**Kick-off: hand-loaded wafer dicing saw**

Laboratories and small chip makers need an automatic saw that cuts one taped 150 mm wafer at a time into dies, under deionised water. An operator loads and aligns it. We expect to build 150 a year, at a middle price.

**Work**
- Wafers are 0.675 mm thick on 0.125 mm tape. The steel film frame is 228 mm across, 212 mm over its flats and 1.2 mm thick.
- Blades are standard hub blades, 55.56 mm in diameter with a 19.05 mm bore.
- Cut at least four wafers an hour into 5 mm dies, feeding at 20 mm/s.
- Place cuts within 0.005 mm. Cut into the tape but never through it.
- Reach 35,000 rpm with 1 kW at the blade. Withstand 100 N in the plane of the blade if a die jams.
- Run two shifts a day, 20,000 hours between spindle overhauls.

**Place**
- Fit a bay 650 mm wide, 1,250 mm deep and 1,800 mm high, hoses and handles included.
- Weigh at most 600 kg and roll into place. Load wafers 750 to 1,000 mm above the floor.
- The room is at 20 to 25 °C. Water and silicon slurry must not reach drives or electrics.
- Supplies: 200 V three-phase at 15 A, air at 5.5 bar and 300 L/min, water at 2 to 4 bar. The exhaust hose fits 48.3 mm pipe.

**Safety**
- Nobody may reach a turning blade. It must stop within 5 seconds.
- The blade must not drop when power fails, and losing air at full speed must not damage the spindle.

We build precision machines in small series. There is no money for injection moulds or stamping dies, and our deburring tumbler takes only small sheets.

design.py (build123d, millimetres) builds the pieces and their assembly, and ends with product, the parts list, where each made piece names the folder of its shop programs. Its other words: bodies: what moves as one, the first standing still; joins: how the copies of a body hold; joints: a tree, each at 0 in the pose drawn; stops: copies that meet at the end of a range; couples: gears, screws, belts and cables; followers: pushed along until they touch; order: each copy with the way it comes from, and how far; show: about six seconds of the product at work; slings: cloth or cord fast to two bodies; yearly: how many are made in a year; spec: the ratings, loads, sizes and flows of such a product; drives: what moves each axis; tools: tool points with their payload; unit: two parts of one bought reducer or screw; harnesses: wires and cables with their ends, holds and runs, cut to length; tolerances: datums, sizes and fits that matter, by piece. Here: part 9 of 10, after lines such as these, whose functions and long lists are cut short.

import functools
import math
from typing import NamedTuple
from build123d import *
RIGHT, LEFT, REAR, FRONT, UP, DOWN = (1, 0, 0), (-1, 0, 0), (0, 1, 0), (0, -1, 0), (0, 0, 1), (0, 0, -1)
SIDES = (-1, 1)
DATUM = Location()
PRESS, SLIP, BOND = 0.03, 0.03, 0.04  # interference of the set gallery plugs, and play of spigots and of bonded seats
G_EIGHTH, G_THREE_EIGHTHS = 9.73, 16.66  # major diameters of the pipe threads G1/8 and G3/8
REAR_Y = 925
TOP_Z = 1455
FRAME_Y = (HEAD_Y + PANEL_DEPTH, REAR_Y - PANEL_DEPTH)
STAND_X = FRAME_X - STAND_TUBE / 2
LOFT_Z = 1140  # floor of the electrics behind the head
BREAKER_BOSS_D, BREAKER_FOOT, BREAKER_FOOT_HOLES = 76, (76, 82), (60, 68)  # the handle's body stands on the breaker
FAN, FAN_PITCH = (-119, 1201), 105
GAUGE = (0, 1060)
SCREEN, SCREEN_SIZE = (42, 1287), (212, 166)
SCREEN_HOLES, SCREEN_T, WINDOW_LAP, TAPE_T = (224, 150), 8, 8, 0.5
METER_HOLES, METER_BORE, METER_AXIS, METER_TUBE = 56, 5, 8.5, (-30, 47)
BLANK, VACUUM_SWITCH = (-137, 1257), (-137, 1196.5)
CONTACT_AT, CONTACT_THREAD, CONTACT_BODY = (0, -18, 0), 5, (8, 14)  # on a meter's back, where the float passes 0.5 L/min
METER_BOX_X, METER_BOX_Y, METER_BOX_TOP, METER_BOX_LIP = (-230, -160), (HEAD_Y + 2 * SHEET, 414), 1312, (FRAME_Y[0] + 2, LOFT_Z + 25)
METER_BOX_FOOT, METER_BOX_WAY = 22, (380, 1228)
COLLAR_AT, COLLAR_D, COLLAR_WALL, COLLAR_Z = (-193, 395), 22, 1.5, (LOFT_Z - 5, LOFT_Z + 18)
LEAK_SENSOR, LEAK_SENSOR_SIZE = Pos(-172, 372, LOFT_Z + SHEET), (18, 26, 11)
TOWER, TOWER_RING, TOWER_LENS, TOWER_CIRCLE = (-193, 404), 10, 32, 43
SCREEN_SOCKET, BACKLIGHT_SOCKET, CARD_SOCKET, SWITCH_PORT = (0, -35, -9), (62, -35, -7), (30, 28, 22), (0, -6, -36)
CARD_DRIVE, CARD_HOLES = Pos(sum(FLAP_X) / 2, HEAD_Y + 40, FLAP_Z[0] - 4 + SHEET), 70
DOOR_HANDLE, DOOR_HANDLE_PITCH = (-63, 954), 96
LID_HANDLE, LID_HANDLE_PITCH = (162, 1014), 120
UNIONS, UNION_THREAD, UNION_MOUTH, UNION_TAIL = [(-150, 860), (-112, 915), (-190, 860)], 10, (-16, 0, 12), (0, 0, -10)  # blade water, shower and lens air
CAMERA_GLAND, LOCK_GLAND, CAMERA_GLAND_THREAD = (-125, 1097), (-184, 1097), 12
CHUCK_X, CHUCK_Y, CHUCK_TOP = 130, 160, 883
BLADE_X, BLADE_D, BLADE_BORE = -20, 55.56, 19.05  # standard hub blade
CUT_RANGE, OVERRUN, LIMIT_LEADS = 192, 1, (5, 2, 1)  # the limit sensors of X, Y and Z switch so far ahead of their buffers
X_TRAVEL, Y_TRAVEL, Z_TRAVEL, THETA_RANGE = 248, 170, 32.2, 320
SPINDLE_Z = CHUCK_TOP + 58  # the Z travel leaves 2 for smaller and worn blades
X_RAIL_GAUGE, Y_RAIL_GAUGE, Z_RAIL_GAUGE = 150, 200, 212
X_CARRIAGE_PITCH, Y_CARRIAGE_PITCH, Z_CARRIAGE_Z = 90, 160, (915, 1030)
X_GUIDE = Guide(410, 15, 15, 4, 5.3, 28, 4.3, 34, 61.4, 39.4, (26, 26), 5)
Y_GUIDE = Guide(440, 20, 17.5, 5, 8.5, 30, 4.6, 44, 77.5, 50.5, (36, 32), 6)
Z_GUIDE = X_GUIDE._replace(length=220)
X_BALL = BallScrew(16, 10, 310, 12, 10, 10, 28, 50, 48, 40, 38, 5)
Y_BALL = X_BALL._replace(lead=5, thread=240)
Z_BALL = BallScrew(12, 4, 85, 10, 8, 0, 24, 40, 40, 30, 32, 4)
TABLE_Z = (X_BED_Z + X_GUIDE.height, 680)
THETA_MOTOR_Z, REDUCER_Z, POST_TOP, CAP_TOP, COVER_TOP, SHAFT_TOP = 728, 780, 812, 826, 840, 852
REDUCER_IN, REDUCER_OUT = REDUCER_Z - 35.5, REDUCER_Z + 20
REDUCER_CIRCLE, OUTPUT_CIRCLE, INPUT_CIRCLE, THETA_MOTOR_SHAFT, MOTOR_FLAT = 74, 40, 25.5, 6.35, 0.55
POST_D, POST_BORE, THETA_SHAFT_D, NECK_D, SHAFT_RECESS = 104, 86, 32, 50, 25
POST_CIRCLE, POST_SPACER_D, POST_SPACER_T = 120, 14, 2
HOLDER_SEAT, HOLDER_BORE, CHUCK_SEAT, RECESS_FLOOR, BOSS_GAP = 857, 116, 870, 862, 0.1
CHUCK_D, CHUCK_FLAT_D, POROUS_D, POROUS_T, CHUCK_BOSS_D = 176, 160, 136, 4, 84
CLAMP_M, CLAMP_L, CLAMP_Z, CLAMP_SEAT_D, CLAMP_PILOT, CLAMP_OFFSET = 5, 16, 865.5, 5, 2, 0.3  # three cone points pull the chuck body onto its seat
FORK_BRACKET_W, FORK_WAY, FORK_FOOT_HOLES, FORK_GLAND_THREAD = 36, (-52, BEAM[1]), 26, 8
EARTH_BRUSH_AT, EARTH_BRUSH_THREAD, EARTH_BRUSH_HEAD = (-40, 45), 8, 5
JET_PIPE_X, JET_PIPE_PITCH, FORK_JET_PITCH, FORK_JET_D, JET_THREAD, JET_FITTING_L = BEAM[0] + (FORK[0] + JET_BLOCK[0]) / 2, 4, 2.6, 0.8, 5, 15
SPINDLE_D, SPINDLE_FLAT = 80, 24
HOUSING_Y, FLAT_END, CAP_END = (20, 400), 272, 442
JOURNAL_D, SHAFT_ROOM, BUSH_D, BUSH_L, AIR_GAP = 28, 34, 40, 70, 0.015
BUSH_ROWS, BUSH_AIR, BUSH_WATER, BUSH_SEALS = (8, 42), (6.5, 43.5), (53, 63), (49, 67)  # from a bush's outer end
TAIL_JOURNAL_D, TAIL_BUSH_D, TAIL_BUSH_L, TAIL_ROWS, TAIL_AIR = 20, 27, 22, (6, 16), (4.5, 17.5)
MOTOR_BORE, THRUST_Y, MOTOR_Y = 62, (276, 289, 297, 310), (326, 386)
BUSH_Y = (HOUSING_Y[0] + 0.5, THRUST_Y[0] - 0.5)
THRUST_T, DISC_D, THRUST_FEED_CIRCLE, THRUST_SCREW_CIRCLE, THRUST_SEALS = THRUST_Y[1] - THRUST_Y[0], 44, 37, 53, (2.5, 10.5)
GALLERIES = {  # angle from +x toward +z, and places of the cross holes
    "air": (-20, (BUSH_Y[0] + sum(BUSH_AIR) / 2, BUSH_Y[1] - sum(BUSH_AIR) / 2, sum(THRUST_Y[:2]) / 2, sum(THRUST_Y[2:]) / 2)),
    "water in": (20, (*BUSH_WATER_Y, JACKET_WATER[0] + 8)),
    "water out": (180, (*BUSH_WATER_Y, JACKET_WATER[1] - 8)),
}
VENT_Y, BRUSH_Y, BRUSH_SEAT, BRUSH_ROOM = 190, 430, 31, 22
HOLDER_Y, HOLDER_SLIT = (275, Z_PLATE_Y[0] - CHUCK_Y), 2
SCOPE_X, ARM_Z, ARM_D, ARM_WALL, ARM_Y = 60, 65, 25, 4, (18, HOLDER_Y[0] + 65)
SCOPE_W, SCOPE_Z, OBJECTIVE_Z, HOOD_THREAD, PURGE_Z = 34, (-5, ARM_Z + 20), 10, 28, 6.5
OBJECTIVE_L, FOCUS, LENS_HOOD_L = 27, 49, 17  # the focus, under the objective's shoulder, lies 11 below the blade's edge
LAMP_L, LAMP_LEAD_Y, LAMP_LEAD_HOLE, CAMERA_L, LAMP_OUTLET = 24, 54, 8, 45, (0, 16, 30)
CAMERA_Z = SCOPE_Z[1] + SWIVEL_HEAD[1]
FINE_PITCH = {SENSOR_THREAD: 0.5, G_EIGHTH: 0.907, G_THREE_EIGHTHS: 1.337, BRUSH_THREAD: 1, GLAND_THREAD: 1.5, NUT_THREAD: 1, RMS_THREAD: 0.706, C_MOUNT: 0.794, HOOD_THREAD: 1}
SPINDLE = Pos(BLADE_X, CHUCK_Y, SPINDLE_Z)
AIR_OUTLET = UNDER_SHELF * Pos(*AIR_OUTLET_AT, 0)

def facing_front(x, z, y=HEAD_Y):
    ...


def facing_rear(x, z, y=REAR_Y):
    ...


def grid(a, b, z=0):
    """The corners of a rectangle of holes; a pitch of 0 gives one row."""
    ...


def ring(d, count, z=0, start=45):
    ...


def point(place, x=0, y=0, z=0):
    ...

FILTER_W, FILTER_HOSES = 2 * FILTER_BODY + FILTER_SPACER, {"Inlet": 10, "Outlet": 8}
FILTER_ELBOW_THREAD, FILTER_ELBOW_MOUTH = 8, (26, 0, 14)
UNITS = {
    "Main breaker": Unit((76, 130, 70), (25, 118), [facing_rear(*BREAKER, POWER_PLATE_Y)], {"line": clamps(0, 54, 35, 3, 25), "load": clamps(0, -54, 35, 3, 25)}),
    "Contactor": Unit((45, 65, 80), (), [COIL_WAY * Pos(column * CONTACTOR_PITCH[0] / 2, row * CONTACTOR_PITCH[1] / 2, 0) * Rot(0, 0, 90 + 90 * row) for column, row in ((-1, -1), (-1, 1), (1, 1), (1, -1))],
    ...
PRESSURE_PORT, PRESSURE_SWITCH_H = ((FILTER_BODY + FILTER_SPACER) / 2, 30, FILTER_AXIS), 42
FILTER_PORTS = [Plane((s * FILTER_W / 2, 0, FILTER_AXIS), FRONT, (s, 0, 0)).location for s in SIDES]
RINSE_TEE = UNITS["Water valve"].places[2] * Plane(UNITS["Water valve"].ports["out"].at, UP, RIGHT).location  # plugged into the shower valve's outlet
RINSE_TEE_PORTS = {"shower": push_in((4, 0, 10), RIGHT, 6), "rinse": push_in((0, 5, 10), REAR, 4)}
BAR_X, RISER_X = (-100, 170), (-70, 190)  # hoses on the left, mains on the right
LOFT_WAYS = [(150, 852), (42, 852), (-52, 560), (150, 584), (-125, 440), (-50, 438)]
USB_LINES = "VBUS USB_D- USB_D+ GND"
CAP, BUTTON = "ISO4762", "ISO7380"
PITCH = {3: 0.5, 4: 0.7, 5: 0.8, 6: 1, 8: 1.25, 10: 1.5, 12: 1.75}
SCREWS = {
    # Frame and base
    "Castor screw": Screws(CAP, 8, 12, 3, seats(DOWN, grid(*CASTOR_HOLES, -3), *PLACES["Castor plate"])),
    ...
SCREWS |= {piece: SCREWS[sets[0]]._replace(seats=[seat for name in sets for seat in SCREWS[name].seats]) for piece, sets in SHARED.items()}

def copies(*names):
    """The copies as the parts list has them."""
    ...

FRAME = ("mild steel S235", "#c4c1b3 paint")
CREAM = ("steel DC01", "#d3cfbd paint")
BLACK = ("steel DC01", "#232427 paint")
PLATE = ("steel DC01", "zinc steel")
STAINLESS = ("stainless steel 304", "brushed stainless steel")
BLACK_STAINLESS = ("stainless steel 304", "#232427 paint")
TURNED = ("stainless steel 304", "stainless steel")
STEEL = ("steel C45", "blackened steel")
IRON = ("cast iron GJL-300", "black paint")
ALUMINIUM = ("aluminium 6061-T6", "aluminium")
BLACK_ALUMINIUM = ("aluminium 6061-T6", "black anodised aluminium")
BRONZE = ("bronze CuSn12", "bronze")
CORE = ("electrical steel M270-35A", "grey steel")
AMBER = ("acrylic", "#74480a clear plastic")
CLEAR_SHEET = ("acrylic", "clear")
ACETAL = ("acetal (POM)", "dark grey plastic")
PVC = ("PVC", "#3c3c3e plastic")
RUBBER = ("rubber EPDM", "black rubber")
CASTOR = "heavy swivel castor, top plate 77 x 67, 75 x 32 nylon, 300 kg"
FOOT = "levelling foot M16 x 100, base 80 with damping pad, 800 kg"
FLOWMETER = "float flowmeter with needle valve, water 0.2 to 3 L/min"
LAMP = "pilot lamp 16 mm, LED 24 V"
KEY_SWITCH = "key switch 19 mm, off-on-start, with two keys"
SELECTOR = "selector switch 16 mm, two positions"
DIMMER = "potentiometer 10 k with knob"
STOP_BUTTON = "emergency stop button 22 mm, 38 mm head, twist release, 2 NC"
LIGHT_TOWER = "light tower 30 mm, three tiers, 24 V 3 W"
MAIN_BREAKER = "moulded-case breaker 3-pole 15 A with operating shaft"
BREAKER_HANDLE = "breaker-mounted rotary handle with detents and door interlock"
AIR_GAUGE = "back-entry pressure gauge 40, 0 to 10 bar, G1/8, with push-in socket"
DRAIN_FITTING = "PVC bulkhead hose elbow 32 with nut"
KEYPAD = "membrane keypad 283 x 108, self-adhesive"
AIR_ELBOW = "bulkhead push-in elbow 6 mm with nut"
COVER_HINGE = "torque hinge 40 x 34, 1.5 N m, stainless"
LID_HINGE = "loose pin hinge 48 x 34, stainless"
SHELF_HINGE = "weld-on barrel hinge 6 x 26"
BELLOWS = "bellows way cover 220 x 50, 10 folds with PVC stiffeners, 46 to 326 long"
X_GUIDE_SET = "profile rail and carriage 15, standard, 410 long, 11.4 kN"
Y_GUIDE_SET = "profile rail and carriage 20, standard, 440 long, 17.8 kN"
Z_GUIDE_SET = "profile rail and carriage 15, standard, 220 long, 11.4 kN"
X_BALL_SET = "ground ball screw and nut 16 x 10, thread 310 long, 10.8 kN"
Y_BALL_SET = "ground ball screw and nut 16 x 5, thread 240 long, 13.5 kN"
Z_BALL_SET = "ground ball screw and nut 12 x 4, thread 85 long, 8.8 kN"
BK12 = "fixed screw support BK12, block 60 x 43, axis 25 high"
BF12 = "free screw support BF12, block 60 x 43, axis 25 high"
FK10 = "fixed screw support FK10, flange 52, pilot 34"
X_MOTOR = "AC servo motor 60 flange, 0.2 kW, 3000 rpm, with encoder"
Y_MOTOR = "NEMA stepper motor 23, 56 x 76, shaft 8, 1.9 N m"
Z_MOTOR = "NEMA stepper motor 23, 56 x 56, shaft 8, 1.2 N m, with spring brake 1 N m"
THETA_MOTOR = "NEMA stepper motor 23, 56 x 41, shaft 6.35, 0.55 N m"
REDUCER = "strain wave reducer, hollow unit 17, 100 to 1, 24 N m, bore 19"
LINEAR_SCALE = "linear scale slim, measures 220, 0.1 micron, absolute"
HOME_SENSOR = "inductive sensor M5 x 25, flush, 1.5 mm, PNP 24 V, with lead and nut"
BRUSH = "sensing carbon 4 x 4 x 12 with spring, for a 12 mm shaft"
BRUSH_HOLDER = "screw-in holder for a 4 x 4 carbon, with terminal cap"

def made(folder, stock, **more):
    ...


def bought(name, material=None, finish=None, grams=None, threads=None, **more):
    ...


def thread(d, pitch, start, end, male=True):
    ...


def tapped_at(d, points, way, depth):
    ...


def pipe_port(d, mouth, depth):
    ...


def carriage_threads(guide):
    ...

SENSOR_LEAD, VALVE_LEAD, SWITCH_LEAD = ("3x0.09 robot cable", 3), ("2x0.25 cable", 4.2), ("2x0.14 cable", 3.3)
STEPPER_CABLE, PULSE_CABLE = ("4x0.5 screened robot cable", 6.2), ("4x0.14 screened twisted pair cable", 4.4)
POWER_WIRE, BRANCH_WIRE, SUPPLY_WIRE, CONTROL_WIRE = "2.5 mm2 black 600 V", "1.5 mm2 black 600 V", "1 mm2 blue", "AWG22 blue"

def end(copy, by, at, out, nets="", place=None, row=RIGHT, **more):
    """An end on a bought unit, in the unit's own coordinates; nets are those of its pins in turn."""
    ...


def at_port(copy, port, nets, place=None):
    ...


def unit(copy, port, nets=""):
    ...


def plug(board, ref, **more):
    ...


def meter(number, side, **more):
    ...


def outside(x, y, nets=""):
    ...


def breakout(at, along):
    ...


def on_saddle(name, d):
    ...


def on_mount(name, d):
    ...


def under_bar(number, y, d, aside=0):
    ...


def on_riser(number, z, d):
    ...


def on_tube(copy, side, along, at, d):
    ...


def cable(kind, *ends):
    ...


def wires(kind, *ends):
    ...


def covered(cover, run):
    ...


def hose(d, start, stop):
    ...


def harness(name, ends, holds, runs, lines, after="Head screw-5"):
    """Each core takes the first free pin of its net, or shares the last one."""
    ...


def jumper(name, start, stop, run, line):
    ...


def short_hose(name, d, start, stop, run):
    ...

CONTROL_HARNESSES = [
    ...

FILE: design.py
    harness("Tower and vacuum switch", {
        "tower": end("Tower foot-1", "lead", (*TOWER, TOP_Z), DOWN, plug("Panel", "J10")["nets"], DATUM),
        "switch": end("Vacuum switch-1", "JST PH 3", (0, 7, -26), DOWN, plug("Panel", "J11")["nets"], facing_front(*VACUUM_SWITCH)),
        "tiers": plug("Panel", "J10"), "vacuum": plug("Panel", "J11"),
    }, {"post 1": on_tube("Head post-1", RIGHT, UP, 1390, 5), "post 2": on_tube("Head post-1", RIGHT, UP, 1325, 5), "floor": on_saddle("loft left", 8)}, [
        ["tower", 73, "post 1", 65, "post 2", 343, (-200, 435, 1230), (-160, 475, 1170), (-60, 472, 1155), "floor", 213, (-25, 610, 1160), (-20, 665, 1190), "tiers"],
        ["switch", 215, (-90, 400, 1195), (-25, 440, 1165), "floor"],
        ["floor", 185, (-20, 600, 1165), (-12, 640, 1190), "vacuum"],
    ], [cable(("4x0.25 cable", 4.8), "tower", "tiers", 0.13), cable(("3x0.14 cable", 3.5), "switch", "vacuum", 0.04)], "Tower screw-3"),
    jumper("Inverter control", plug("Panel", "J7"), unit("Spindle inverter-1", "control", plug("Panel", "J7")["nets"]), ["board", 282, (-45, 700, 1335), (-85, 690, 1345), "inverter"],
           cable(("6x0.14 screened twisted pair cable", 5), "board", "inverter", 0.02)),
    jumper("Processor link", plug("Panel", "J2"), plug("Processor", "J1"), ["panel", 166, (97, 585, 1210), "processor"], cable(("4x0.34 screened twisted pair cable", 5.7), "panel", "processor", 0.8)),
    jumper("Backlight", plug("Processor", "J3"), end("Screen-1", "JST XH 3", BACKLIGHT_SOCKET, DOWN, plug("Processor", "J3")["nets"], facing_front(*SCREEN, FRAME_Y[0])),
           ["board", 143, (108, 425, 1230), "screen"], wires(CONTROL_WIRE, "board", "screen", 0.7)),
    jumper("Card drive", plug("Processor", "J4"), end("Card drive-1", "JST XH 4", CARD_SOCKET, REAR, USB_LINES, CARD_DRIVE),
           ["board", 340, (0, 505, 1270), "drive"], cable(PULSE_CABLE, "board", "drive", 0.2)),
    harness("Water watch", {
        **{name: end(f"Flow contact-{k}", "lead", (0, 0, -CONTACT_BODY[1]), DOWN, f"+24V {name.upper()}_FLOW") for k, name in enumerate(("blade", "shower"), 1)},
        "leak": end("Leak sensor-1", "lead", (0, 0, LEAK_SENSOR_SIZE[2]), UP, "+24V DRY GND", LEAK_SENSOR),
        "board": plug("Panel", "J12", fitted_in_place=True),
    }, {"wall": breakout((METER_BOX_X[1], *METER_BOX_WAY), RIGHT), "floor": on_saddle("loft left", 8)}, [
        ["blade", 70, (-200, 384, 1222), "wall", 240, (-90, 415, 1205), (-25, 445, 1168), "floor", 300, (-20, 600, 1175), (50, 700, 1200), "board"],
        ["shower", 42, "wall"],
        ["leak", 85, (-176, 376, 1205), "wall"],
    ], [*(cable(SWITCH_LEAD, start, "board", 0.01) for start in ("blade", "shower")), cable(SENSOR_LEAD, "leak", "board", 0.02)]),
    harness("Camera", {
        "camera": end("Camera-1", "push-pull 6", (SCOPE_X, 0, CAMERA_Z + CAMERA_L), UP, plug("Processor", "J5")["nets"], SPINDLE, REAR, exit=LEFT),
        "board": plug("Processor", "J5", fitted_in_place=True),
    }, {"gland": {"by": copies("Camera gland")[0], "at": point(facing_front(*CAMERA_GLAND), z=12), "along": REAR}}, [
        ["camera", 330, (-100, 150, 1097), "gland", 310, (-115, 390, 1095), (-73, 427, 1110), (-50, 430, 1165), (-30, 460, 1203), "board"],
    ], [cable(("6x0.14 screened robot cable", 5), "camera", "board", 0.17)]),
    jumper("Spot lamp", end("Spot lamp-1", "lead", (SCOPE_X, ARM_Y[0] + LAMP_L, ARM_Z), REAR, "+5V SPOT", SPINDLE),
           end("Camera-1", "JST PH 2", LAMP_OUTLET, REAR, "+5V SPOT", SPINDLE * Pos(SCOPE_X, 0, CAMERA_Z)), ["lamp", 92, (40, 214, 1020), (40, 208, 1060), "camera"], wires("AWG26 black", "lamp", "camera", 0.1)),
    {
        "name": "Screen", "after": "Head screw-5",
        "ends": {"board": {"board": "Processor board-1", "ref": "J2", "exit": FRONT},
                 "screen": {"on": "Screen-1", "by": "IDC 2x13", "at": point(facing_front(*SCREEN, FRAME_Y[0]), *SCREEN_SOCKET), "out": REAR, "row": RIGHT, "exit": DOWN}},
        "runs": [["board", 140, "screen"]],
        "cables": [{"kind": "ribbon 26-way", "from": "board", "to": "screen", "amps": 0.1}],
    },
]

# Air, 5.5 bar, 205 L/min: filter set with its pressure switch, then the manifold: receiver and spindle, rear gauge, air gun and valve block.
#   The valves drive the ejector, puff the work free, and blow the lens and the height sensor clear. The ejector draws on the chuck and the head's vacuum switch, and its wet exhaust goes to the drain.
# Cutting water, up to 4 L/min: tee, then a regulator, a valve and one of the head's flowmeters each for the blade's nozzles and the shower. The shower's valve also rinses the height sensor.
# Cooling water, 1.5 L/min: regulator, valve, front flowmeter, spindle, flow switch, and out.
HOSES = [
    harness("Hose loom", {
        **{f"{name} air": unit("Air manifold-1", name) for name in ("gun", "gauge", "spindle")},
        **{f"{name} valve": unit(f"Water valve-{k}", "out") for k, name in enumerate(("cooling", "blade"), 1)},
        "shower valve": at_port("Rinse tee-1", RINSE_TEE_PORTS["shower"], "", RINSE_TEE),
        **{f"{name} meter {port}": meter(k, side, after="Flowmeter screw-4") for k, name in enumerate(("blade", "shower"), 1) for port, side in zip(("in", "out"), SIDES)},
        "cooling meter in": meter(3, -1, exit=DOWN), "cooling meter out": meter(3, 1, exit=RIGHT),
        **{name: end(f"Spindle fitting-{k}", "fitting", (0, 0, 19), UP) for k, name in enumerate(GALLERIES, 1)},
        **{f"{name} union": end(copy, "fitting", UNION_TAIL, DOWN) for name, copy in zip(("blade", "shower", "lens"), copies("Water union", "Air union"))},
        "lens valve": unit("Air valve block-1", "purge"),
        **{f"receiver {port}": unit("Air receiver-1", port) for port in ("in", "out")},
        "ejector": unit("Vacuum ejector-1", "switch"),
        "flow switch": unit("Flow switch-1", "in"),
        "gauge": end("Gauge socket-1", "fitting", (0, 0, -28), DOWN, place=facing_rear(*GAUGE, REAR_Y - 31)),
        "outlet": end("Air outlet-1", "fitting", UNION_TAIL, DOWN, place=AIR_OUTLET, after="Air outlet nut-1"),
        "switch": end("Vacuum switch-1", "fitting", SWITCH_PORT, DOWN, place=facing_front(*VACUUM_SWITCH)),
    }, {
        **{f"bar {k}": under_bar(1, y, 18 if k == 1 else 12) for k, y in enumerate((740, 600, 450, 340, 190), 1)},
        **{f"riser {k}": on_riser(1, z, 24) for k, z in enumerate((600, 720, 860, 1000), 1)},
        "plate": breakout((BAR_X[0], 815, 452), REAR), "rear": on_saddle("ceiling rear", 17), "left": on_saddle("ceiling left", 17), "loop": on_saddle("ceiling hoses", 12),
        "window": breakout((-15, 698, 940), REAR), "way": breakout((*COLLAR_AT, LOFT_Z + 5), UP), "fluids": on_saddle("fluids upper", 4), "lens": on_mount("lens", 4),
    }, [
        ["outlet", 630, (-150, -32, 835), (-125, -25, 820), (-120, 13, 792), (-120, 29, 768), (-120, 29, 735), (-125, 15, 595), (-145, 54, 525), (-138, 63, 492), (-120, 130, 460), "bar 5", 150, "bar 4", 110, "bar 3", 150, "bar 2", 140, "bar 1", 76, "plate"],
        ["plate", 178, (-85, 865, 500), "riser 1", 120, "riser 2", 140, "riser 3", 140, "riser 4", 190, (-90, 820, 1090), "rear"],
        covered("spiral", ["rear", 190, "left", 162, (-80, 525, 1125), "loop", 400, (-15, 825, 1030), "window"]),
        ["window", 82, "air"],
        ["window", 83, "water in"],
        ["window", 87, "water out"],
        ["cooling meter in", 275, (-155, 50, 535), (-149, 62, 495), (-135, 95, 470), "bar 5"],
        ["cooling meter out", 380, (-120, 40, 635), (-120, 45, 545), (-122, 62, 495), (-115, 125, 460), "bar 5"],
        ["plate", 210, (-50, 865, 480), (0, 850, 505), "gun air"],
        ["plate", 314, (-50, 870, 435), (100, 865, 430), "cooling valve"],
        ["blade valve", 236, (-125, 860, 480), "riser 1"],
        ["shower valve", 240, (-46, 884, 425), (-60, 875, 500), "riser 1"],
        ["flow switch", 125, (-35, 845, 535), "riser 1"],
        ["gauge air", 200, (0, 855, 525), "riser 1"],
        ["plate", 255, (-50, 870, 485), (5, 862, 515), "spindle air"],
        ["bar 1", 172, (-62, 668, 443), "receiver in"],
        ["bar 1", 150, (-60, 690, 440), "receiver out"],
        ["lens valve", 279, (15, 862, 450), "riser 1"],
        ["ejector", 112, "fluids", 332, (0, 850, 400), (-20, 868, 490), "riser 1"],
        ["riser 4", 126, (-50, 850, 1050), (-15, 845, 1060), "gauge"],
        ["left", 225, (-135, 470, 1108), (-180, 415, 1108), "way", 73, "blade meter in"],
        ["way", 69, "shower meter in"],
        ["left", 230, (-115, 480, 1110), (*LOFT_WAYS[4], LOFT_Z + 5), "switch"],
        ["blade meter out", 160, (-200, 398, 1240), "way", 365, (-160, 402, 1105), (-128, 415, 1060), (-128, 425, 1000), (-140, 400, 890), "blade union"],
        ["shower meter out", 160, (-189, 398, 1240), "way", 310, (-160, 392, 1110), (-120, 400, 1060), (-120, 420, 1000), "shower union"],
        ["left", 102, "lens", 342, (-150, 428, 1085), (-138, 422, 1000), (-175, 400, 885), "lens union"],
    ], [
        hose(6, "spindle air", "receiver in"), hose(6, "receiver out", "air"), hose(4, "gauge air", "gauge"), hose(6, "gun air", "outlet"), hose(4, "lens valve", "lens union"), hose(4, "ejector", "switch"),
        *(hose(6, f"{name} valve", f"{name} meter in") for name in ("cooling", "blade", "shower")), *(hose(6, f"{name} meter out", f"{name} union") for name in ("blade", "shower")),
        hose(6, "cooling meter out", "water in"), hose(6, "water out", "flow switch"),
    ]),
    short_hose("Blade water", 6, end("Water union-1", "fitting", UNION_MOUTH, LEFT), end("Water elbow-1", "fitting", (21, 0, 13), RIGHT), ["union", 320, (-105, 250, 1020), "guard"]),
    short_hose("Shower water", 6, end("Water union-2", "fitting", UNION_MOUTH, LEFT), end("Water elbow-2", "fitting", (21, 0, 13), RIGHT), ["union", 330, (-40, 250, 1060), "guard"]),
    short_hose("Lens air", 4, end("Air union-1", "fitting", UNION_MOUTH, LEFT), end("Air elbow-2", "fitting", (18.5, 0, 12), RIGHT), ["union", 465, (-120, 230, 1040), (0, 135, 1025), "microscope"]),
    harness("Air supply", {"supply": outside(STAND_X, 812), "filter": end("Inlet elbow-1", "fitting", FILTER_ELBOW_MOUTH, RIGHT)}, {f"post {k}": on_tube("Stand rear post-2", REAR, UP, z, 10) for k, z in enumerate((190, 320), 1)},
            [["supply", 131, "post 1", 130, "post 2", 346, (195, 865, 450), (160, 871, 540), "filter"]], [hose(10, "supply", "filter")]),
    short_hose("Clean air", 8, end("Outlet elbow-1", "fitting", FILTER_ELBOW_MOUTH, RIGHT), unit("Air manifold-1", "in"), ["filter", 199, (48, 862, 545), "manifold"]),
    short_hose("Valve air", 6, unit("Air manifold-1", "valves"), unit("Air valve block-1", "in"), ["manifold", 54, "valves"]),
    short_hose("Ejector air", 6, unit("Air valve block-1", "suck"), unit("Vacuum ejector-1", "in"), ["valves", 75, "ejector"]),
    short_hose("Release air", 4, unit("Air valve block-1", "release"), unit("Vacuum ejector-1", "release"), ["valves", 75, "ejector"]),
    short_hose("Ejector exhaust", 8, unit("Vacuum ejector-1", "exhaust"), outside(*unit("Vacuum ejector-1", "exhaust")["at"][:2]), ["ejector", 76, "drain"]),
    short_hose("Cutting water supply", 10, outside(-88, 855), unit("Water tee-1", "in"), ["supply", 111, "tee"]),
    *(short_hose(f"Tee to {name} regulator", 6, unit("Water tee-1", name), unit(f"Water regulator-{k}", "in"), ["tee", 100, (x, 826, 139), "regulator"]) for k, name, x in ((2, "blade", -122), (3, "shower", -54))),
    short_hose("Cooling water supply", 6, outside(125, 850), unit("Water regulator-1", "in"), ["supply", 118, "regulator"]),
    *(short_hose(f"Regulator to valve {k}", 6, unit(f"Water regulator-{k}", "out"), unit(f"Water valve-{k}", "in"), ["regulator", 62, "valve"]) for k in (1, 2, 3)),
    harness("Cooling water return", {"switch": unit("Flow switch-1", "out"), "drain": outside(9, 830)}, {"upper": on_saddle("fluids upper", 6), "lower": on_saddle("fluids lower", 6)},
            [["switch", 140, (0, 824, 380), "upper", 155, "lower", 76, "drain"]], [hose(6, "switch", "drain")]),
]


def joint(name, kind, on, moves, at, axis, span=None, **more):
    return {"name": name, "type": kind, "on": on, "moves": moves, "at": list(at), "axis": list(axis), **({"range": list(span)} if span else {}), **more}


THREAD_LOCKED = ("Slide", "Tie arm", "Table", "Flag", "Gear unit", "Theta shaft", "Theta flag", "Chuck base", "Frame holder", "Thrust", "Splash", "Arm")  # they turn or shake
IN_THE_WET = ("Splash", "Height sensor", "Chuck base", "Frame holder", "Mount", "Long mounting", "Long splash", "Arm")


def bought_screw(name):
    screw, use = SCREWS[name], name.removesuffix(" screw")
    stainless = use in IN_THE_WET or (screw.standard == BUTTON and use not in ("Head", "Breaker plate"))
    return bought(f"{screw.standard} M{screw.d}x{screw.length}" + " A2" * stainless + " with thread lock" * (use in THREAD_LOCKED), finish="stainless steel" if stainless else "blackened steel")


def drawing(datums, *features):
    return {"general": "ISO 2768-mK", "datums": datums, "features": list(features)}


def fit(at, size, **more):
    return {"at": at, "size": size, **more}


def level(at, place, **more):
    return {"at": at, "place": place, **more}

# The air films of the spindle, the run of the blade and the height of the chuck
TOLERANCES = {
    "Air bush": drawing([((BUSH_D - BOND) / 2, 0, 4), (BUSH_D / 2 - 3, 0, BUSH_L)], fit((JOURNAL_D / 2, 0, sum(BUSH_ROWS) / 2), "H5", position=0.008, ra=0.2), fit(((BUSH_D - BOND) / 2, 0, 4), "js5", ra=0.4)),
    "Spindle shaft": drawing([(JOURNAL_D / 2 - AIR_GAP, BUSH_Y[0] + BUSH_ROWS[0], 0), (DISC_D / 2 - 2, THRUST_Y[1] + AIR_GAP, 0)], fit((JOURNAL_D / 2 - AIR_GAP, BUSH_Y[0] + BUSH_ROWS[0], 0), "js5", ra=0.1),
                             level((DISC_D / 2 - 2, THRUST_Y[2] - AIR_GAP, 0), 0.007, ra=0.1), fit((TAIL_JOURNAL_D / 2 - AIR_GAP, HOUSING_Y[1] + TAIL_ROWS[0], 0), "js5", ra=0.1)),
    "Tail bush": drawing([((TAIL_BUSH_D - BOND) / 2, 0, 2), (TAIL_BUSH_D / 2 - 2, 0, TAIL_BUSH_L)], fit((TAIL_JOURNAL_D / 2, 0, TAIL_BUSH_L / 2), "H5", position=0.008, ra=0.2)),
    "Thrust spacer": drawing([(DISC_D / 2 + 2, 0, 0)], level((DISC_D / 2 + 2, 0, THRUST_Y[2] - THRUST_Y[1]), 0.004, ra=0.2)),
    "Spindle housing": drawing([(SPINDLE_D / 2 - 0.01, HOLDER_Y[0] + 5, 0), (MOTOR_BORE / 2 - 1, THRUST_Y[0], 0)], *(fit((BUSH_D / 2, y, 0), "H6", position=0.015, ra=0.8) for y in (BUSH_Y[0] + 4, BUSH_Y[1] - 4))),
    "Blade mount": drawing([(BLADE_BORE, 0, 0)], fit((BLADE_BORE / 2 - 0.005, -2, 0), "js5", ra=0.4)),
    "Chuck body": drawing([(CHUCK_BOSS_D, 0, CHUCK_SEAT)], level((CHUCK_FLAT_D / 2 - 5, 0, CHUCK_TOP), 0.005, ra=0.4), fit(((CHUCK_BOSS_D - BOND) / 2, 0, CLAMP_Z), "js7")),
    "Chuck base": drawing([(HOLDER_BORE / 2 - 5, 0, CHUCK_SEAT)], fit((CHUCK_BOSS_D / 2, 0, CLAMP_Z), "H7"), level((THETA_SHAFT_D / 2 - 1, 0, SHAFT_TOP), 0.02)),
    "Theta shaft": drawing([(OUTPUT_CIRCLE / 2 + 4, 0, REDUCER_OUT)], level((THETA_SHAFT_D / 2 - 1.5, 0, SHAFT_TOP), 0.005, ra=0.4)),
    "Theta spacer": drawing([(POST_SPACER_D / 2 - 2, 0, 0)], level((POST_SPACER_D / 2 - 2, 0, POST_SPACER_T), 0.004, ra=0.2)),
    "Theta post": drawing([(POST_CIRCLE / 2, 0, TABLE_Z[1] + POST_SPACER_T)], level((POST_BORE / 2 - 2, 0, REDUCER_Z), 0.02)),
    "X table": drawing([(X_CARRIAGE_PITCH / 2, X_RAIL_GAUGE / 2, TABLE_Z[0])], level((POST_CIRCLE / 2, 0, TABLE_Z[1]), 0.02)),
    "together": [["Spindle housing", "Spindle end cap"]],
}
CUT_END = LIMIT_LEADS[0] + OVERRUN - X_TRAVEL
CUT_START = CUT_END + CUT_RANGE
BLADE_EDGE_Z, TAPE_LEFT, WORK_T = SPINDLE_Z - BLADE_D / 2, 0.07, 0.8
IN_FOCUS = CHUCK_TOP + WORK_T + FOCUS - SPINDLE_Z - OBJECTIVE_Z
CUT_DEPTH = CHUCK_TOP + TAPE_LEFT - BLADE_EDGE_Z

product = {
    "name": "Automatic wafer dicing saw",
    "yearly": 150,
    "pieces": {
        "Floor plate": made("floor_plate", FRAME),
        "Stand left post": made("stand_left_post", FRAME),
        "Stand right post": made("stand_right_post", FRAME),
        "Stand rear post": made("stand_rear_post", FRAME),
        "Stand lower rail": made("stand_lower_rail", FRAME),
        "Stand upper rail": made("stand_upper_rail", FRAME),
        "Stand cross rail": made("stand_cross_rail", FRAME),
        "Pan rail": made("pan_rail", FRAME),
        "Base pad": made("base_pad", FRAME),
        "Drip shield": made("drip_shield", FRAME),
        "Sill": made("sill", FRAME),
        "Upper post": made("upper_post", FRAME),
        "Upper side rail": made("upper_side_rail", FRAME),
        "Upper cross rail": made("upper_cross_rail", FRAME),
        "Head post": made("head_post", FRAME),
        "Top rail": made("top_rail", FRAME),
        "Loft plate": made("loft_plate", FRAME),
        "Panel boss": made("panel_boss", FRAME),
        "Sill bush": made("sill_bush", FRAME),
        "Small clinch nut": bought("CLINCH M3", "stainless steel", "stainless steel"),
        "Clinch nut": bought("CLINCH M4", "stainless steel", "stainless steel"),
        "Hinge insert": bought("INSERT M3x4"),
        "Earth tab": bought("weld-on earth tab 6.3 x 0.8, cranked, foot 20 x 14", "stainless steel 304", "stainless steel", 2.3),
        "Panel pin": made("panel_pin", FRAME),
        "Latch keeper": made("latch_keeper", FRAME),
        "Upper latch keeper": made("upper_latch_keeper", FRAME),
        "Meter tab": made("meter_tab", FRAME),
        "Gauge tab": made("gauge_tab", FRAME),
        "Drain tab": made("drain_tab", FRAME),
        "Duct plate": made("duct_plate", FRAME),
        "Duct plate spacer": made("duct_plate_spacer", FRAME),
        "Duct spigot": made("duct_spigot", PVC),
        "Castor plate": bought(CASTOR, "zinc steel", "zinc steel", 200),
        "Castor fork": bought(CASTOR, "zinc steel", "zinc steel", 280),
        "Castor wheel": bought(CASTOR, "PA6", "black plastic", 170),
        "Levelling foot": bought(FOOT, "zinc steel", "zinc steel", 215.7, thread(16, 2, 0, 100)),
        "Foot base": bought(FOOT, "PA6", "black plastic", 29.9),
        "Foot pad": bought(FOOT, "rubber NBR", "black rubber", 46),
        "Foot nut": bought("ISO4032 M16"),
        "Front panel": made("front_panel", CREAM),
        "Pocket": made("pocket", STAINLESS),
        "Lock tab": made("lock_tab", CREAM),
        "Panel hook": made("panel_hook", CREAM),
        "Panel latch": bought("snap-in flush slide latch 19 x 30 with detent", "ABS", "chrome", 7),
        "Lower right panel": made("lower_right_panel", CREAM),
        "Lower left panel": made("lower_left_panel", CREAM),
        "Upper right panel": made("upper_right_panel", CREAM),
        "Upper left panel": made("upper_left_panel", CREAM),
        "Lower rear panel": made("lower_rear_panel", CREAM),
        "Upper rear panel": made("upper_rear_panel", CREAM),
        "Top cover": made("top_cover", CREAM),
        "Head panel": made("head_panel", BLACK),
        "Access cover": made("access_cover", BLACK),
        "Meter bracket": made("meter_bracket", BLACK),
        "Meter box": made("meter_box", STAINLESS),
        "Meter box left side": made("meter_box_left_side", STAINLESS),
        "Meter box right side": made("meter_box_right_side", STAINLESS),
        "Hose collar": made("hose_collar", PVC),
        "Leak sensor": bought("optical water leak sensor 18 x 26 x 11, IP67, PNP 24 V, on when dry, with lead and self-adhesive holder", "PBT", "grey plastic", 12),
        "Flow contact": bought("bistable reed contact for a float flowmeter, M5 stud, IP67, 24 V, with lead", "PBT", "black plastic", 3, thread(CONTACT_THREAD, PITCH[CONTACT_THREAD], 0, 4)),
        "Flowmeter": bought(FLOWMETER, "acrylic", "clear", 38, tapped_at(4, grid(0, METER_HOLES), UP, 5) + tapped_at(CONTACT_THREAD, [CONTACT_AT], UP, 5)),
        "Flowmeter knob": bought(FLOWMETER, "acetal (POM)", "#4a7fb0 plastic", 3),
        "Flowmeter valve": bought(FLOWMETER, "stainless steel", "stainless steel", 9),
        "Flowmeter plug": bought(FLOWMETER, "stainless steel", "stainless steel", 2.5),
        "Flowmeter float": bought(FLOWMETER, "stainless steel", "stainless steel", 0.7),
        "Screen window": made("screen_window", ("acrylic", "#2e3532 clear plastic")),
        "Window tape": bought("double-sided acrylic foam tape 6 x 0.5", "foam", "black foam", 2),
        "Screen": bought("colour LCD module 10.4 inch, 12 V 10 W", "glass", "#1c2422 plastic", 600, tapped_at(3, grid(*SCREEN_HOLES), UP, 5)),
        "Screen stand": made("screen_stand", PLATE),
        "Card bay": made("card_bay", BLACK),
        "Card flap": made("card_flap", ("acetal (POM)", "#26272a plastic")),
        "Flap pin": made("flap_pin", TURNED),
        "Flap clip": bought("DIN6799 1.5", "stainless steel", "stainless steel"),
        "Flap ring": bought("ORING 2x1.8"),
        "Card drive": bought("memory card drive, 5 V 1 W", "ABS", "black plastic", 150, tapped_at(3, grid(CARD_HOLES, 0), UP, 6)),
        "Blanking plug": bought("clip-in blanking plug for a 22 x 25 cut-out", "PA6", "#0c0c0c plastic", 4),
        "Vacuum switch": bought("digital vacuum switch 31 x 31 with panel clip, 0 to -100 kPa, 24 V", "ABS", "#e4e0d6 plastic", 45),
        "Power lamp": bought(LAMP, "PC", "#9be22d plastic", 6, thread(16, 1, -12, 0)),
        "Mains lamp": bought(LAMP, "PC", "#77797c plastic", 6, thread(16, 1, -12, 0)),
        "Lamp holder": bought(LAMP, "PA6", "black plastic", 8, thread(16, 1, -12, 0, False)),
        "Key switch": bought(KEY_SWITCH, "zinc", "chrome", 22, thread(19, 1, -12, 0)),
        "Key": bought(KEY_SWITCH, "zinc", "chrome", 26),
        "Key switch contacts": bought(KEY_SWITCH, "PA6", "black plastic", 20, thread(19, 1, -12, 0, False)),
        "Selector": bought(SELECTOR, "zinc", "chrome", 15, thread(16, 1, -12, 0)),
        "Selector knob": bought(SELECTOR, "ABS", "chrome", 2),
        "Selector contacts": bought(SELECTOR, "PA6", "black plastic", 10, thread(16, 1, -12, 0, False)),
        "Light knob": bought(DIMMER, "ABS", "#101010 plastic", 4),
        "Light knob bush": bought(DIMMER, "ABS", "#101010 plastic", 2, thread(9, 0.75, -10, 0)),
        "Light potentiometer": bought(DIMMER, "zinc steel", "zinc steel", 15, thread(9, 0.75, -12, 0, False)),
        "Stop button body": bought(STOP_BUTTON, "PA6", "#ecd77a plastic", 20, thread(22, 1.5, -12, 0)),
        "Stop button head": bought(STOP_BUTTON, "PA6", "#d3262a plastic", 15),
        "Stop button contacts": bought(STOP_BUTTON, "PA6", "black plastic", 35, thread(22, 1.5, -12, 0, False)),
        "Stop button guard": made("stop_button_guard", CLEAR_SHEET),
        "Tower foot": bought(LIGHT_TOWER, "aluminium", "chrome", 90),
        "Tower ring": bought(LIGHT_TOWER, "ABS", "#e6e0cf plastic", 8),
        "Tower green lens": bought(LIGHT_TOWER, "PC", "#157a45 plastic", 20),
        "Tower amber lens": bought(LIGHT_TOWER, "PC", "#f5a80f plastic", 20),
        "Tower red lens": bought(LIGHT_TOWER, "PC", "#a81c1c plastic", 20),
        "Tower cap": bought(LIGHT_TOWER, "ABS", "#e6e0cf plastic", 8),
        "Fan": bought("mains axial fan 120 x 120 x 38, 200 V 14 W, 160 m3/h", "aluminium", "black paint", 550, tapped_at(4, grid(FAN_PITCH, FAN_PITCH), DOWN, 6)),
        "Fan guard": bought("wire finger guard for a 120 mm fan", "steel", "chrome", 45),
        "Breaker plate": bought("door frame 104 x 104 for a breaker-mounted rotary handle", "PA6", "#1b1b1d plastic", 55),
        "Breaker drive": bought(BREAKER_HANDLE, "PA6", "#1b1b1d plastic", 180),
        "Breaker handle": bought(BREAKER_HANDLE, "PA6", "#242426 plastic", 70),
        "Air gauge": bought(AIR_GAUGE, "steel", "white paint", 60, thread(G_EIGHTH, FINE_PITCH[G_EIGHTH], -16, 0)),
        "Gauge socket": bought(AIR_GAUGE, "brass", "nickel", 15, thread(G_EIGHTH, FINE_PITCH[G_EIGHTH], -16, 0, False)),
        "Duct hose": bought("ribbed duct hose, bore 48", "rubber", "#cfc9b8 rubber", 260),
        "Duct clip": bought("worm drive hose clip 40 to 60", "stainless steel", "stainless steel", 20),
        "Spigot clip": bought("worm drive hose clip 32 to 50", "stainless steel", "stainless steel", 19),
        "Drain hose": bought("flexible drain hose, bore 32", "rubber", "grey rubber", 350),
        "Drain clip": bought("worm drive hose clip 25 to 40", "stainless steel", "stainless steel", 16),
        "Drain elbow": bought(DRAIN_FITTING, "PVC", "#74777b plastic", 110, [{"male": True, "d": 33, "pitch": 2, "from": [0, 37, 0], "to": [0, 66, 0]}]),
        "Drain nut": bought(DRAIN_FITTING, "PVC", "#8c8f93 plastic", 20, [{"male": False, "d": 33, "pitch": 2, "from": [0, 40, 0], "to": [0, 66, 0]}]),
        "Pan": made("pan", STAINLESS),
        "Curb side": made("curb_side", STAINLESS),
        "Curb end": made("curb_end", STAINLESS),
        "Glide rail": made("glide_rail", TURNED),
        "Bellows strip": made("bellows_strip", STAINLESS),
        "Bulkhead": made("bulkhead", STAINLESS),
        "Chamber left side": made("chamber_left_side", STAINLESS),
        "Chamber right side": made("chamber_right_side", STAINLESS),
        "Hood pillar": made("hood_pillar", STAINLESS),
        "Hood beam": made("hood_beam", STAINLESS),
        "Partition": made("partition", ("stainless steel 304", "polished stainless steel")),
        "Duct stub": made("duct_stub", STAINLESS),
        "Drain stub": made("drain_stub", STAINLESS),
        "Lid ledge": made("lid_ledge", STAINLESS),
        "Lid seat": made("lid_seat", STAINLESS),
        "Service plate": made("service_plate", STAINLESS),
        "Lid catch": bought("sealed magnetic catch 15 N", "ABS", "black plastic", 16, tapped_at(3, grid(0, 12), UP, 8)),
        "Lid strike": bought("self-adhesive strike plate for a magnetic catch, 30 x 24 x 1, ferritic stainless", "stainless steel", "stainless steel", 5.5),
        "Splash curtain": made("splash_curtain", RUBBER),
        "Arch guard": made("arch_guard", BLACK_STAINLESS),
        "Shelf": made("shelf", STAINLESS),
        "Shelf floor": made("shelf_floor", STAINLESS),
        "Shelf end": made("shelf_end", STAINLESS),
        "Shelf nut bar": made("shelf_nut_bar", STAINLESS),
        "Shelf hinge": bought(SHELF_HINGE, "stainless steel 304", "stainless steel", 4),
        "Shelf hinge socket": bought(SHELF_HINGE, "stainless steel 304", "stainless steel", 2),
        "Keypad": bought(KEYPAD, "PET", "#38393c plastic", 60),
        "Keypad keys": bought(KEYPAD, "PET", "#c9c9c6 plastic", 10),
        "Hose hanger": bought("self-adhesive hose clip 22 x 16", "PA6", "#dedacb plastic", 2),
        "Air outlet": bought(AIR_ELBOW, "brass", "nickel", 20, thread(10, 1, -10, 0)),
        "Air outlet nut": bought(AIR_ELBOW, "brass", "nickel", 4, thread(10, 1, 0, 4, False)),
        "Coiled hose": bought("coiled PU air hose 6 x 4, 11 turns", "rubber PU", "black rubber", 45),
        "Air gun": bought("pen-type air blow gun, 6 mm push-in", "acetal (POM)", "black plastic", 60),
        "Splash cover": made("splash_cover", AMBER),
        "Splash door": made("splash_door", AMBER),
        "Cover seal": bought("self-adhesive lip seal profile 20 x 5.5, EPDM", "rubber EPDM", "black rubber", 45),
        "Cover hinge fork": bought(COVER_HINGE, "stainless steel", "stainless steel", 14),
        "Cover hinge eye": bought(COVER_HINGE, "stainless steel", "stainless steel", 12),
        "Door handle": bought("bow handle, 96 mm centres, M4", "PA6", "#121212 plastic", 35, tapped_at(4, grid(DOOR_HANDLE_PITCH, 0), UP, 10)),
        "Lid rear leaf": made("lid_rear_leaf", AMBER),
        "Lid front leaf": made("lid_front_leaf", AMBER),
        "Lid nut plate": made("lid_nut_plate", ("stainless steel 304", "blackened steel")),
        "Lid hinge fork": bought(LID_HINGE, "stainless steel", "stainless steel", 14),
        "Lid hinge eye": bought(LID_HINGE, "stainless steel", "stainless steel", 14),
        "Lid hinge pin": bought(LID_HINGE, "stainless steel", "stainless steel", 3),
        "Lid handle": bought("wire pull handle 8 x 120, M4", "stainless steel", "chrome", 65, tapped_at(4, grid(LID_HANDLE_PITCH, 0), UP, 10)),
        "Base": made("base", IRON),
        "X rail": bought(X_GUIDE_SET, "bearing steel", "ground steel", 640),
        "X carriage": bought(X_GUIDE_SET, "bearing steel", "ground steel", 180, carriage_threads(X_GUIDE)),
        "Y rail": bought(Y_GUIDE_SET, "bearing steel", "ground steel", 970),
        "Y carriage": bought(Y_GUIDE_SET, "bearing steel", "ground steel", 300, carriage_threads(Y_GUIDE)),
        "Z rail": bought(Z_GUIDE_SET, "bearing steel", "ground steel", 320),
        "Z carriage": bought(Z_GUIDE_SET, "bearing steel", "ground steel", 180, carriage_threads(Z_GUIDE)),
        "Stop buffer": bought("urethane stop buffer 25 x 40 on a steel sleeve", "rubber PU", "#c98a2b plastic", 45),
        "X ball screw": bought(X_BALL_SET, "bearing steel", "bright steel", 500, thread(X_BALL.d, X_BALL.lead, 0, X_BALL.thread) + thread(X_BALL.journal, 1, -40, -30)),
        "X ball nut": bought(X_BALL_SET, "bearing steel", "grey steel", 220, thread(X_BALL.d, X_BALL.lead, -10, X_BALL.nut_l - 10, False)),
        "Y ball screw": bought(Y_BALL_SET, "bearing steel", "bright steel", 400, thread(Y_BALL.d, Y_BALL.lead, 0, Y_BALL.thread) + thread(Y_BALL.journal, 1, -40, -30)),
        "Y ball nut": bought(Y_BALL_SET, "bearing steel", "grey steel", 220, thread(Y_BALL.d, Y_BALL.lead, -10, Y_BALL.nut_l - 10, False)),
        "Z ball screw": bought(Z_BALL_SET, "bearing steel", "bright steel", 100, thread(Z_BALL.d, Z_BALL.lead, 0, Z_BALL.thread) + thread(Z_BALL.journal, 1, -40, -28)),
        "Z ball nut": bought(Z_BALL_SET, "bearing steel", "grey steel", 130, thread(Z_BALL.d, Z_BALL.lead, -10, Z_BALL.nut_l - 10, False)),
        "Fixed support": bought(BK12, "steel C45", "blackened steel", 361),
        "Fixed support inner": bought(BK12, "bearing steel", "ground steel", 39),
        "Bearing lock nut": bought("bearing lock nut M12 x 1 with set screw", "steel C45", "blackened steel", 8, thread(12, 1, -40, -34, False)),
        "Free support": bought(BF12, "steel C45", "blackened steel", 258),
        "Free support inner": bought(BF12, "bearing steel", "ground steel", 20),
        "Z support": bought(FK10, "steel C45", "blackened steel", 118),
        "Z support inner": bought(FK10, "bearing steel", "ground steel", 23),
        "Z lock nut": bought("bearing lock nut M10 x 1 with set screw", "steel C45", "blackened steel", 7, thread(10, 1, -39, -31, False)),
        "X coupling": bought("bellows coupling 4.5 N m, 32 x 40, clamp hubs 14 and 10", "aluminium", "aluminium", 60),
        "Y coupling": bought("bellows coupling 4.5 N m, 32 x 40, clamp hubs 8 and 10", "aluminium", "aluminium", 60),
        "Z coupling": bought("bellows coupling 4.5 N m, 32 x 40, clamp hubs 8 and 8", "aluminium", "aluminium", 60),
        "X motor": bought(X_MOTOR, "aluminium and steel", "black paint", 828),
        "X motor shaft": bought(X_MOTOR, "steel C45", "steel", 72),
        "Y motor": bought(Y_MOTOR, "aluminium and steel", "black paint", 1080),
        "Y motor shaft": bought(Y_MOTOR, "steel C45", "steel", 20),
        "Z motor": bought(Z_MOTOR, "aluminium and steel", "black paint", 1130),
        "Z motor shaft": bought(Z_MOTOR, "steel C45", "steel", 20),
        "Nut bracket": made("nut_bracket", STEEL),
        "Circlip": bought("shaft circlip DIN 471 10 x 1, groove 9.6 x 1.1", "spring steel", "blackened spring steel", 0.43, flexible=True),
        "Slot sensor": bought("slotted photo sensor, gap 5, holes 19 apart, 24 V, with lead", "PBT", "black plastic", 4),
        "Sensor flag": made("sensor_flag", PLATE),
        "Scale": bought(LINEAR_SCALE, "aluminium", "aluminium", 143),
        "Scale reader": bought(LINEAR_SCALE, "zinc", "dark grey paint", 81),
        "Reader bracket": made("reader_bracket", ALUMINIUM),
        "Cable arm": made("cable_arm", PLATE),
        "Tie saddle": bought("screw-mounted saddle for cable ties, 22 x 16, M4", "PA6", "white plastic", 2),
        "Cord clamp": bought("nylon loop clamp for a 3/8 inch cord, 12 wide, M4", "PA6", "black plastic", 1.2),
        "Tie mount": bought("self-adhesive mount for cable ties, 28 x 20", "PA6", "white plastic", 1.4),
        "X table": made("x_table", IRON),
        "Y saddle": made("y_saddle", IRON),
        "Upright": made("upright", IRON),
        "Dowel": bought("ISO2338 6x24"),
        "Squaring block": made("squaring_block", STEEL),
        "Z motor spacer": made("z_motor_spacer", ALUMINIUM),
        "Z nut bracket": made("z_nut_bracket", STEEL),
        "Z plate": made("z_plate", IRON),
        "Spindle holder": made("spindle_holder", IRON),
        "Theta post": made("theta_post", ALUMINIUM),
        "Theta spacer": made("theta_spacer", TURNED),
        "Theta motor": bought(THETA_MOTOR, "aluminium and steel", "black paint", 478),
        "Theta motor shaft": bought(THETA_MOTOR, "steel C45", "steel", 12),
        "Input hub": made("input_hub", STEEL),
        "Hub set screw": bought("ISO4026 M4x10 with thread lock"),
        "Theta sensor": bought(HOME_SENSOR, "stainless steel", "stainless steel", 4, thread(5, 0.5, 0, 25)),
        "Theta sensor nut": bought(HOME_SENSOR, "stainless steel", "stainless steel", 0.45, thread(5, 0.5, 0, 2.5, False)),
        "Reducer housing": bought(REDUCER, "alloy steel", "grey steel", 680),
        "Reducer output": bought(REDUCER, "bearing steel", "bright steel", 200, tapped_at(3, ring(OUTPUT_CIRCLE, 12, 20, 0), DOWN, 4.5)),
        "Reducer input": bought(REDUCER, "alloy steel", "bright steel", 120, tapped_at(3, ring(INPUT_CIRCLE, 6, -35.5, 30), UP, 4.5)),
        "Theta shaft": made("theta_shaft", TURNED),
        "Theta cap": made("theta_cap", ALUMINIUM),
        "Gallery O-ring": bought("ORING 32x2"),
        "Shaft O-ring": bought("ORING 7x1.5"),
        "Cap O-ring": bought("ORING 79x1.5"),
        "Air elbow": bought("push-in elbow M5, 4 mm tube, swivelling, 10 bar", "PBT", "black plastic", 5, thread(5, 0.8, -4, 0)),
        "Table cover": made("table_cover", BLACK_ALUMINIUM),
        "Table skirt": made("table_skirt", STAINLESS),
        "Height bracket": made("height_bracket", STAINLESS),
        "Height sensor": bought("sealed fork light barrier 26 x 36 x 12, gap 4, IP67, PNP 24 V, with lead", "PBT", "black plastic", 20),
        "Height gland": bought("brass cable gland M8 x 1.25, cable 2.5 to 3.5 mm, IP68", "brass", "nickel", 8, thread(FORK_GLAND_THREAD, PITCH[FORK_GLAND_THREAD], -6, 0)),
        "Jet block": made("jet_block", TURNED),
        "Jet pipe": made("jet_pipe", TURNED),
        "Jet fitting": bought("straight push-in fitting M5, 4 mm tube, stainless, with sealing ring, 10 bar", "stainless steel", "stainless steel", 4, thread(JET_THREAD, PITCH[JET_THREAD], -4, 0)),
        "Earth brush": bought("sealed spring-loaded earthing contact M8, silver-graphite tip, tab 2.8", "brass", "nickel", 10, thread(EARTH_BRUSH_THREAD, PITCH[EARTH_BRUSH_THREAD], -19, 0)),
        "Left bellows": bought(BELLOWS, "rubber coated fabric", "black rubber", 260, flexible=True),
        "Right bellows": bought(BELLOWS, "rubber coated fabric", "black rubber", 260, flexible=True),
        "Chuck base": made("chuck_base", TURNED),
        "Frame holder": made("frame_holder", BLACK_ALUMINIUM),
        "Frame pin": bought("ISO2338 3x8", "stainless steel", "stainless steel"),
        "Frame magnet": bought("MAGNET 6x3"),
        "Chuck body": made("chuck_body", TURNED),
        "Chuck set screw": bought("cone point set screw M5 x 16, stainless, ISO 4027, with thread lock", "stainless steel", "stainless steel", 2, thread(CLAMP_M, PITCH[CLAMP_M], 2 - CLAMP_L, 0)),
        "Porous plate": made("porous_plate", ("ceramic Al2O3", "#7a4a2a plastic")),
        "Spindle housing": made("spindle_housing", TURNED),
        "Gallery plug": bought("ball expander sealing plug 5 x 5.5, stainless, 350 bar", "stainless steel", "stainless steel", 0.8),
        "Locating pin": bought("ISO2338 6x10 A2", finish="stainless steel"),
        "Air bush": made("air_bush", BRONZE),
        "Tail bush": made("tail_bush", BRONZE),
        "End cap dowel": bought("ISO2338 4x16 A2", finish="stainless steel"),
        "Bush O-ring": bought("ORING 37.5x1.5"),
        "Bore O-ring": bought("ORING 59.5x1.5"),
        "Motor jacket": made("motor_jacket", TURNED),
        "Small set screw": bought("ISO4026 M4x8 A2 with thread lock", finish="stainless steel"),
        "Thrust spacer": made("thrust_spacer", TURNED),
        "Thrust ring": made("thrust_ring", BRONZE),
        "Spindle shaft": made("spindle_shaft", ("stainless steel 420", "ground steel")),
        "Rotor magnet": made("rotor_magnet", ("magnet NdFeB", "nickel")),
        "Rotor sleeve": made("rotor_sleeve", ("stainless steel 316", "stainless steel")),
        "Spindle stator": made("spindle_stator", CORE),
        "Spindle winding": made("spindle_winding", ("copper winding", "copper")),
        "Spindle end cap": made("spindle_end_cap", ALUMINIUM),
        "Port O-ring": bought("ORING 4x1"),
        "Spindle fitting": bought("push-in pneumatic fitting G1/8, 6 mm tube, straight, 10 bar", "brass", "nickel", 13, thread(G_EIGHTH, FINE_PITCH[G_EIGHTH], -6, 0)),
        "Spindle gland": bought("brass cable gland M16 x 1.5, cable 5 to 9 mm, IP68", "brass", "nickel", 24, thread(16, 1.5, -6, 0)),
        "Silencer": bought("sintered exhaust silencer G1/8", "bronze", "bronze", 9, thread(G_EIGHTH, FINE_PITCH[G_EIGHTH], -6, 0)),
        "Brush holder": bought(BRUSH_HOLDER, "bakelite", "black plastic", 4, thread(12, 1, BRUSH_SEAT - 10, BRUSH_SEAT) + thread(8, 0.75, 24, 33, False)),
        "Brush cap": bought(BRUSH_HOLDER, "brass", "brass", 3, thread(8, 0.75, 24.6, 33)),
        "Brush spring": bought(BRUSH, "spring steel", "steel", 0.3),
        "Carbon brush": bought(BRUSH, "carbon graphite", "black", 0.29),
        "Blade mount": made("blade_mount", TURNED),
        "Mount lock washer": bought("wedge lock washer pair M5, 5.4 x 9 x 1.8", "stainless steel", "stainless steel", 0.5),
        "Blade": bought("hub dicing blade 55.56 x 19.05, nickel-bonded diamond", "aluminium", "aluminium", 14),
        "Blade nut": made("blade_nut", TURNED),
        "Blade guard": made("blade_guard", ALUMINIUM),
        "Nozzle block": made("nozzle_block", TURNED),
        "Nozzle O-ring": bought("ORING 6x1"),
        "Water elbow": bought("push-in elbow M6, 6 mm tube, swivelling, 10 bar", "PBT", "black plastic", 8, thread(6, 1, -5, 0)),
        "Guard cover": made("guard_cover", CLEAR_SHEET),
        "Front nozzle": made("front_nozzle", TURNED),
        "Rear nozzle": made("rear_nozzle", TURNED),
        "Shower nozzle": made("shower_nozzle", TURNED),
        "Nozzle plug": made("nozzle_plug", TURNED),
        "Microscope arm": made("microscope_arm", TURNED),
        "Lamp lead bush": bought("push-in rubber cable bush for an 8 mm hole, bore 3.2", "rubber EPDM", "black rubber", 0.5),
        "Microscope body": made("microscope_body", BLACK_ALUMINIUM),
        "Lens hood": made("lens_hood", BLACK_ALUMINIUM),
        "Beam splitter": bought("beam splitter cube 10 mm in a round mount of 16", "glass", "clear", 6),
        "Spot lamp": bought("LED spot for coaxial light, M8 nose, 5 V 0.5 W", "aluminium", "black paint", 9, thread(8, 1.25, -8, 0)),
        "Objective": bought("microscope objective 5x, RMS thread, parfocal 45, working distance 18", "brass", "chrome", 60, thread(20.32, 0.706, 0, 5)),
        "Camera": bought("CCD camera, 29 mm barrel, with C-mount adapter and lamp outlet, 12 V 2 W", "aluminium", "black paint", 70, thread(25.4, 0.794, -5, 0)),
        "Camera swivel": made("camera_swivel", BLACK_ALUMINIUM),
        "Splash shutter": made("splash_shutter", ACETAL),
        "Shutter wiper": made("shutter_wiper", RUBBER),
        "Wiper plate": made("wiper_plate", STAINLESS),
        "Shutter guide": made("shutter_guide", ACETAL),
        "Power plate": made("power_plate", PLATE),
        "Drive plate": made("drive_plate", PLATE),
        "Plate stay": made("plate_stay", FRAME),
        "Plate strap": made("plate_strap", PLATE),
        "Strap boss": made("strap_boss", FRAME),
        "Fluid plate": made("fluid_plate", PLATE),
        "Main breaker": bought(MAIN_BREAKER, "PA6", "#2a2a2c plastic", 900, tapped_at(4, grid(*BREAKER_FOOT_HOLES, UNITS["Main breaker"].size[2]), DOWN, 7)),
        "Breaker shaft": bought(MAIN_BREAKER, "zinc steel", "zinc steel", 35),
        "Mounting rail": bought("top-hat rail EN 60715, 35 x 7.5, 100 long", "zinc steel", "zinc steel", 36),
        "Short mounting rail": bought("top-hat rail EN 60715, 35 x 7.5, 76 long", "zinc steel", "zinc steel", 27),
        "Contactor": bought("rail-mounted contactor 3-pole 20 A with mirror contact, 45 x 65 x 80, coil 24 V DC 2.4 W", "PA6", "#e2e2dc plastic", 400),
        "Circuit protector": bought("rail-mounted circuit protector 2-pole 5 A, 250 V", "PA6", "#2a2a2c plastic", 160),
        "Terminal block": bought("rail-mounted screw terminal block 8-way, 30 A 600 V", "PA6", "black plastic", 120),
        "Earth bar": bought("earth bar 8-way, M4", "brass", "nickel", 70),
        "Spindle inverter": bought("high-frequency inverter 1.5 kW, 200 V, with brake chopper, 105 x 143 x 158", "PC-ABS", "dark grey plastic", 1700),
        "Brake resistor": bought("aluminium-housed brake resistor 100 ohm, 80 W, with leads", "aluminium", "aluminium", 220),
        "Servo drive": bought("servo drive 0.4 kW, 230 V, 2.8 A, 40 x 168 x 170", "PC-ABS", "dark grey plastic", 1000),
        "Stepper driver": bought("microstep driver 24 to 48 V, 4 A, with brake output", "aluminium", "black paint", 450),
        "Power supply": bought("enclosed power supply 24 V 200 W", "aluminium", "aluminium", 800),
        "Transformer": bought("three-phase isolating transformer 3 kVA, 200 V", "electrical steel", "dark grey paint", 30000),
        "Air filter set": bought("air service unit G3/8, filter-regulator and mist separator", "aluminium", "black paint", 870,
                                 [*(pipe_port(G_THREE_EIGHTHS, port, FILTER_ELBOW_THREAD + 2) for port in FILTER_PORTS), pipe_port(G_EIGHTH, Plane(PRESSURE_PORT, RIGHT, REAR).location, 8)]),
        **{f"{name} elbow": bought(f"all-brass push-in elbow G3/8 for {tube} mm tube, nickel-plated, 16 bar", "brass", "nickel", 40, thread(G_THREE_EIGHTHS, FINE_PITCH[G_THREE_EIGHTHS], -FILTER_ELBOW_THREAD, 0)) for name, tube in FILTER_HOSES.items()},
        "Air valve block": bought("manifold with three 3/2 solenoid valves G1/8, 24 V 2 W, with lead", "aluminium", "black plastic", 380),
        "Vacuum ejector": bought("vacuum ejector with water trap, -85 kPa", "acetal (POM)", "grey plastic", 150),
        "Air receiver": bought("air receiver 2 L, 16 bar, with inlet check valve and push-in fittings", "stainless steel", "stainless steel", 1600),
        "Pressure switch": bought("air pressure switch G1/8, 0.1 to 0.7 MPa, 24 V, with lead", "zinc", "grey plastic", 60, thread(G_EIGHTH, FINE_PITCH[G_EIGHTH], -6, 0)),
        "Water valve": bought("2/2 water solenoid valve G1/4, 24 V 6 W", "stainless steel", "black plastic", 450),
        "Water regulator": bought("water pressure regulator G1/4 with gauge, 0.05 to 0.4 MPa", "stainless steel", "black plastic", 520),
        "Water tee": bought("push-in tee with mounting ears, 10 mm to two of 6 mm", "PBT", "black plastic", 30),
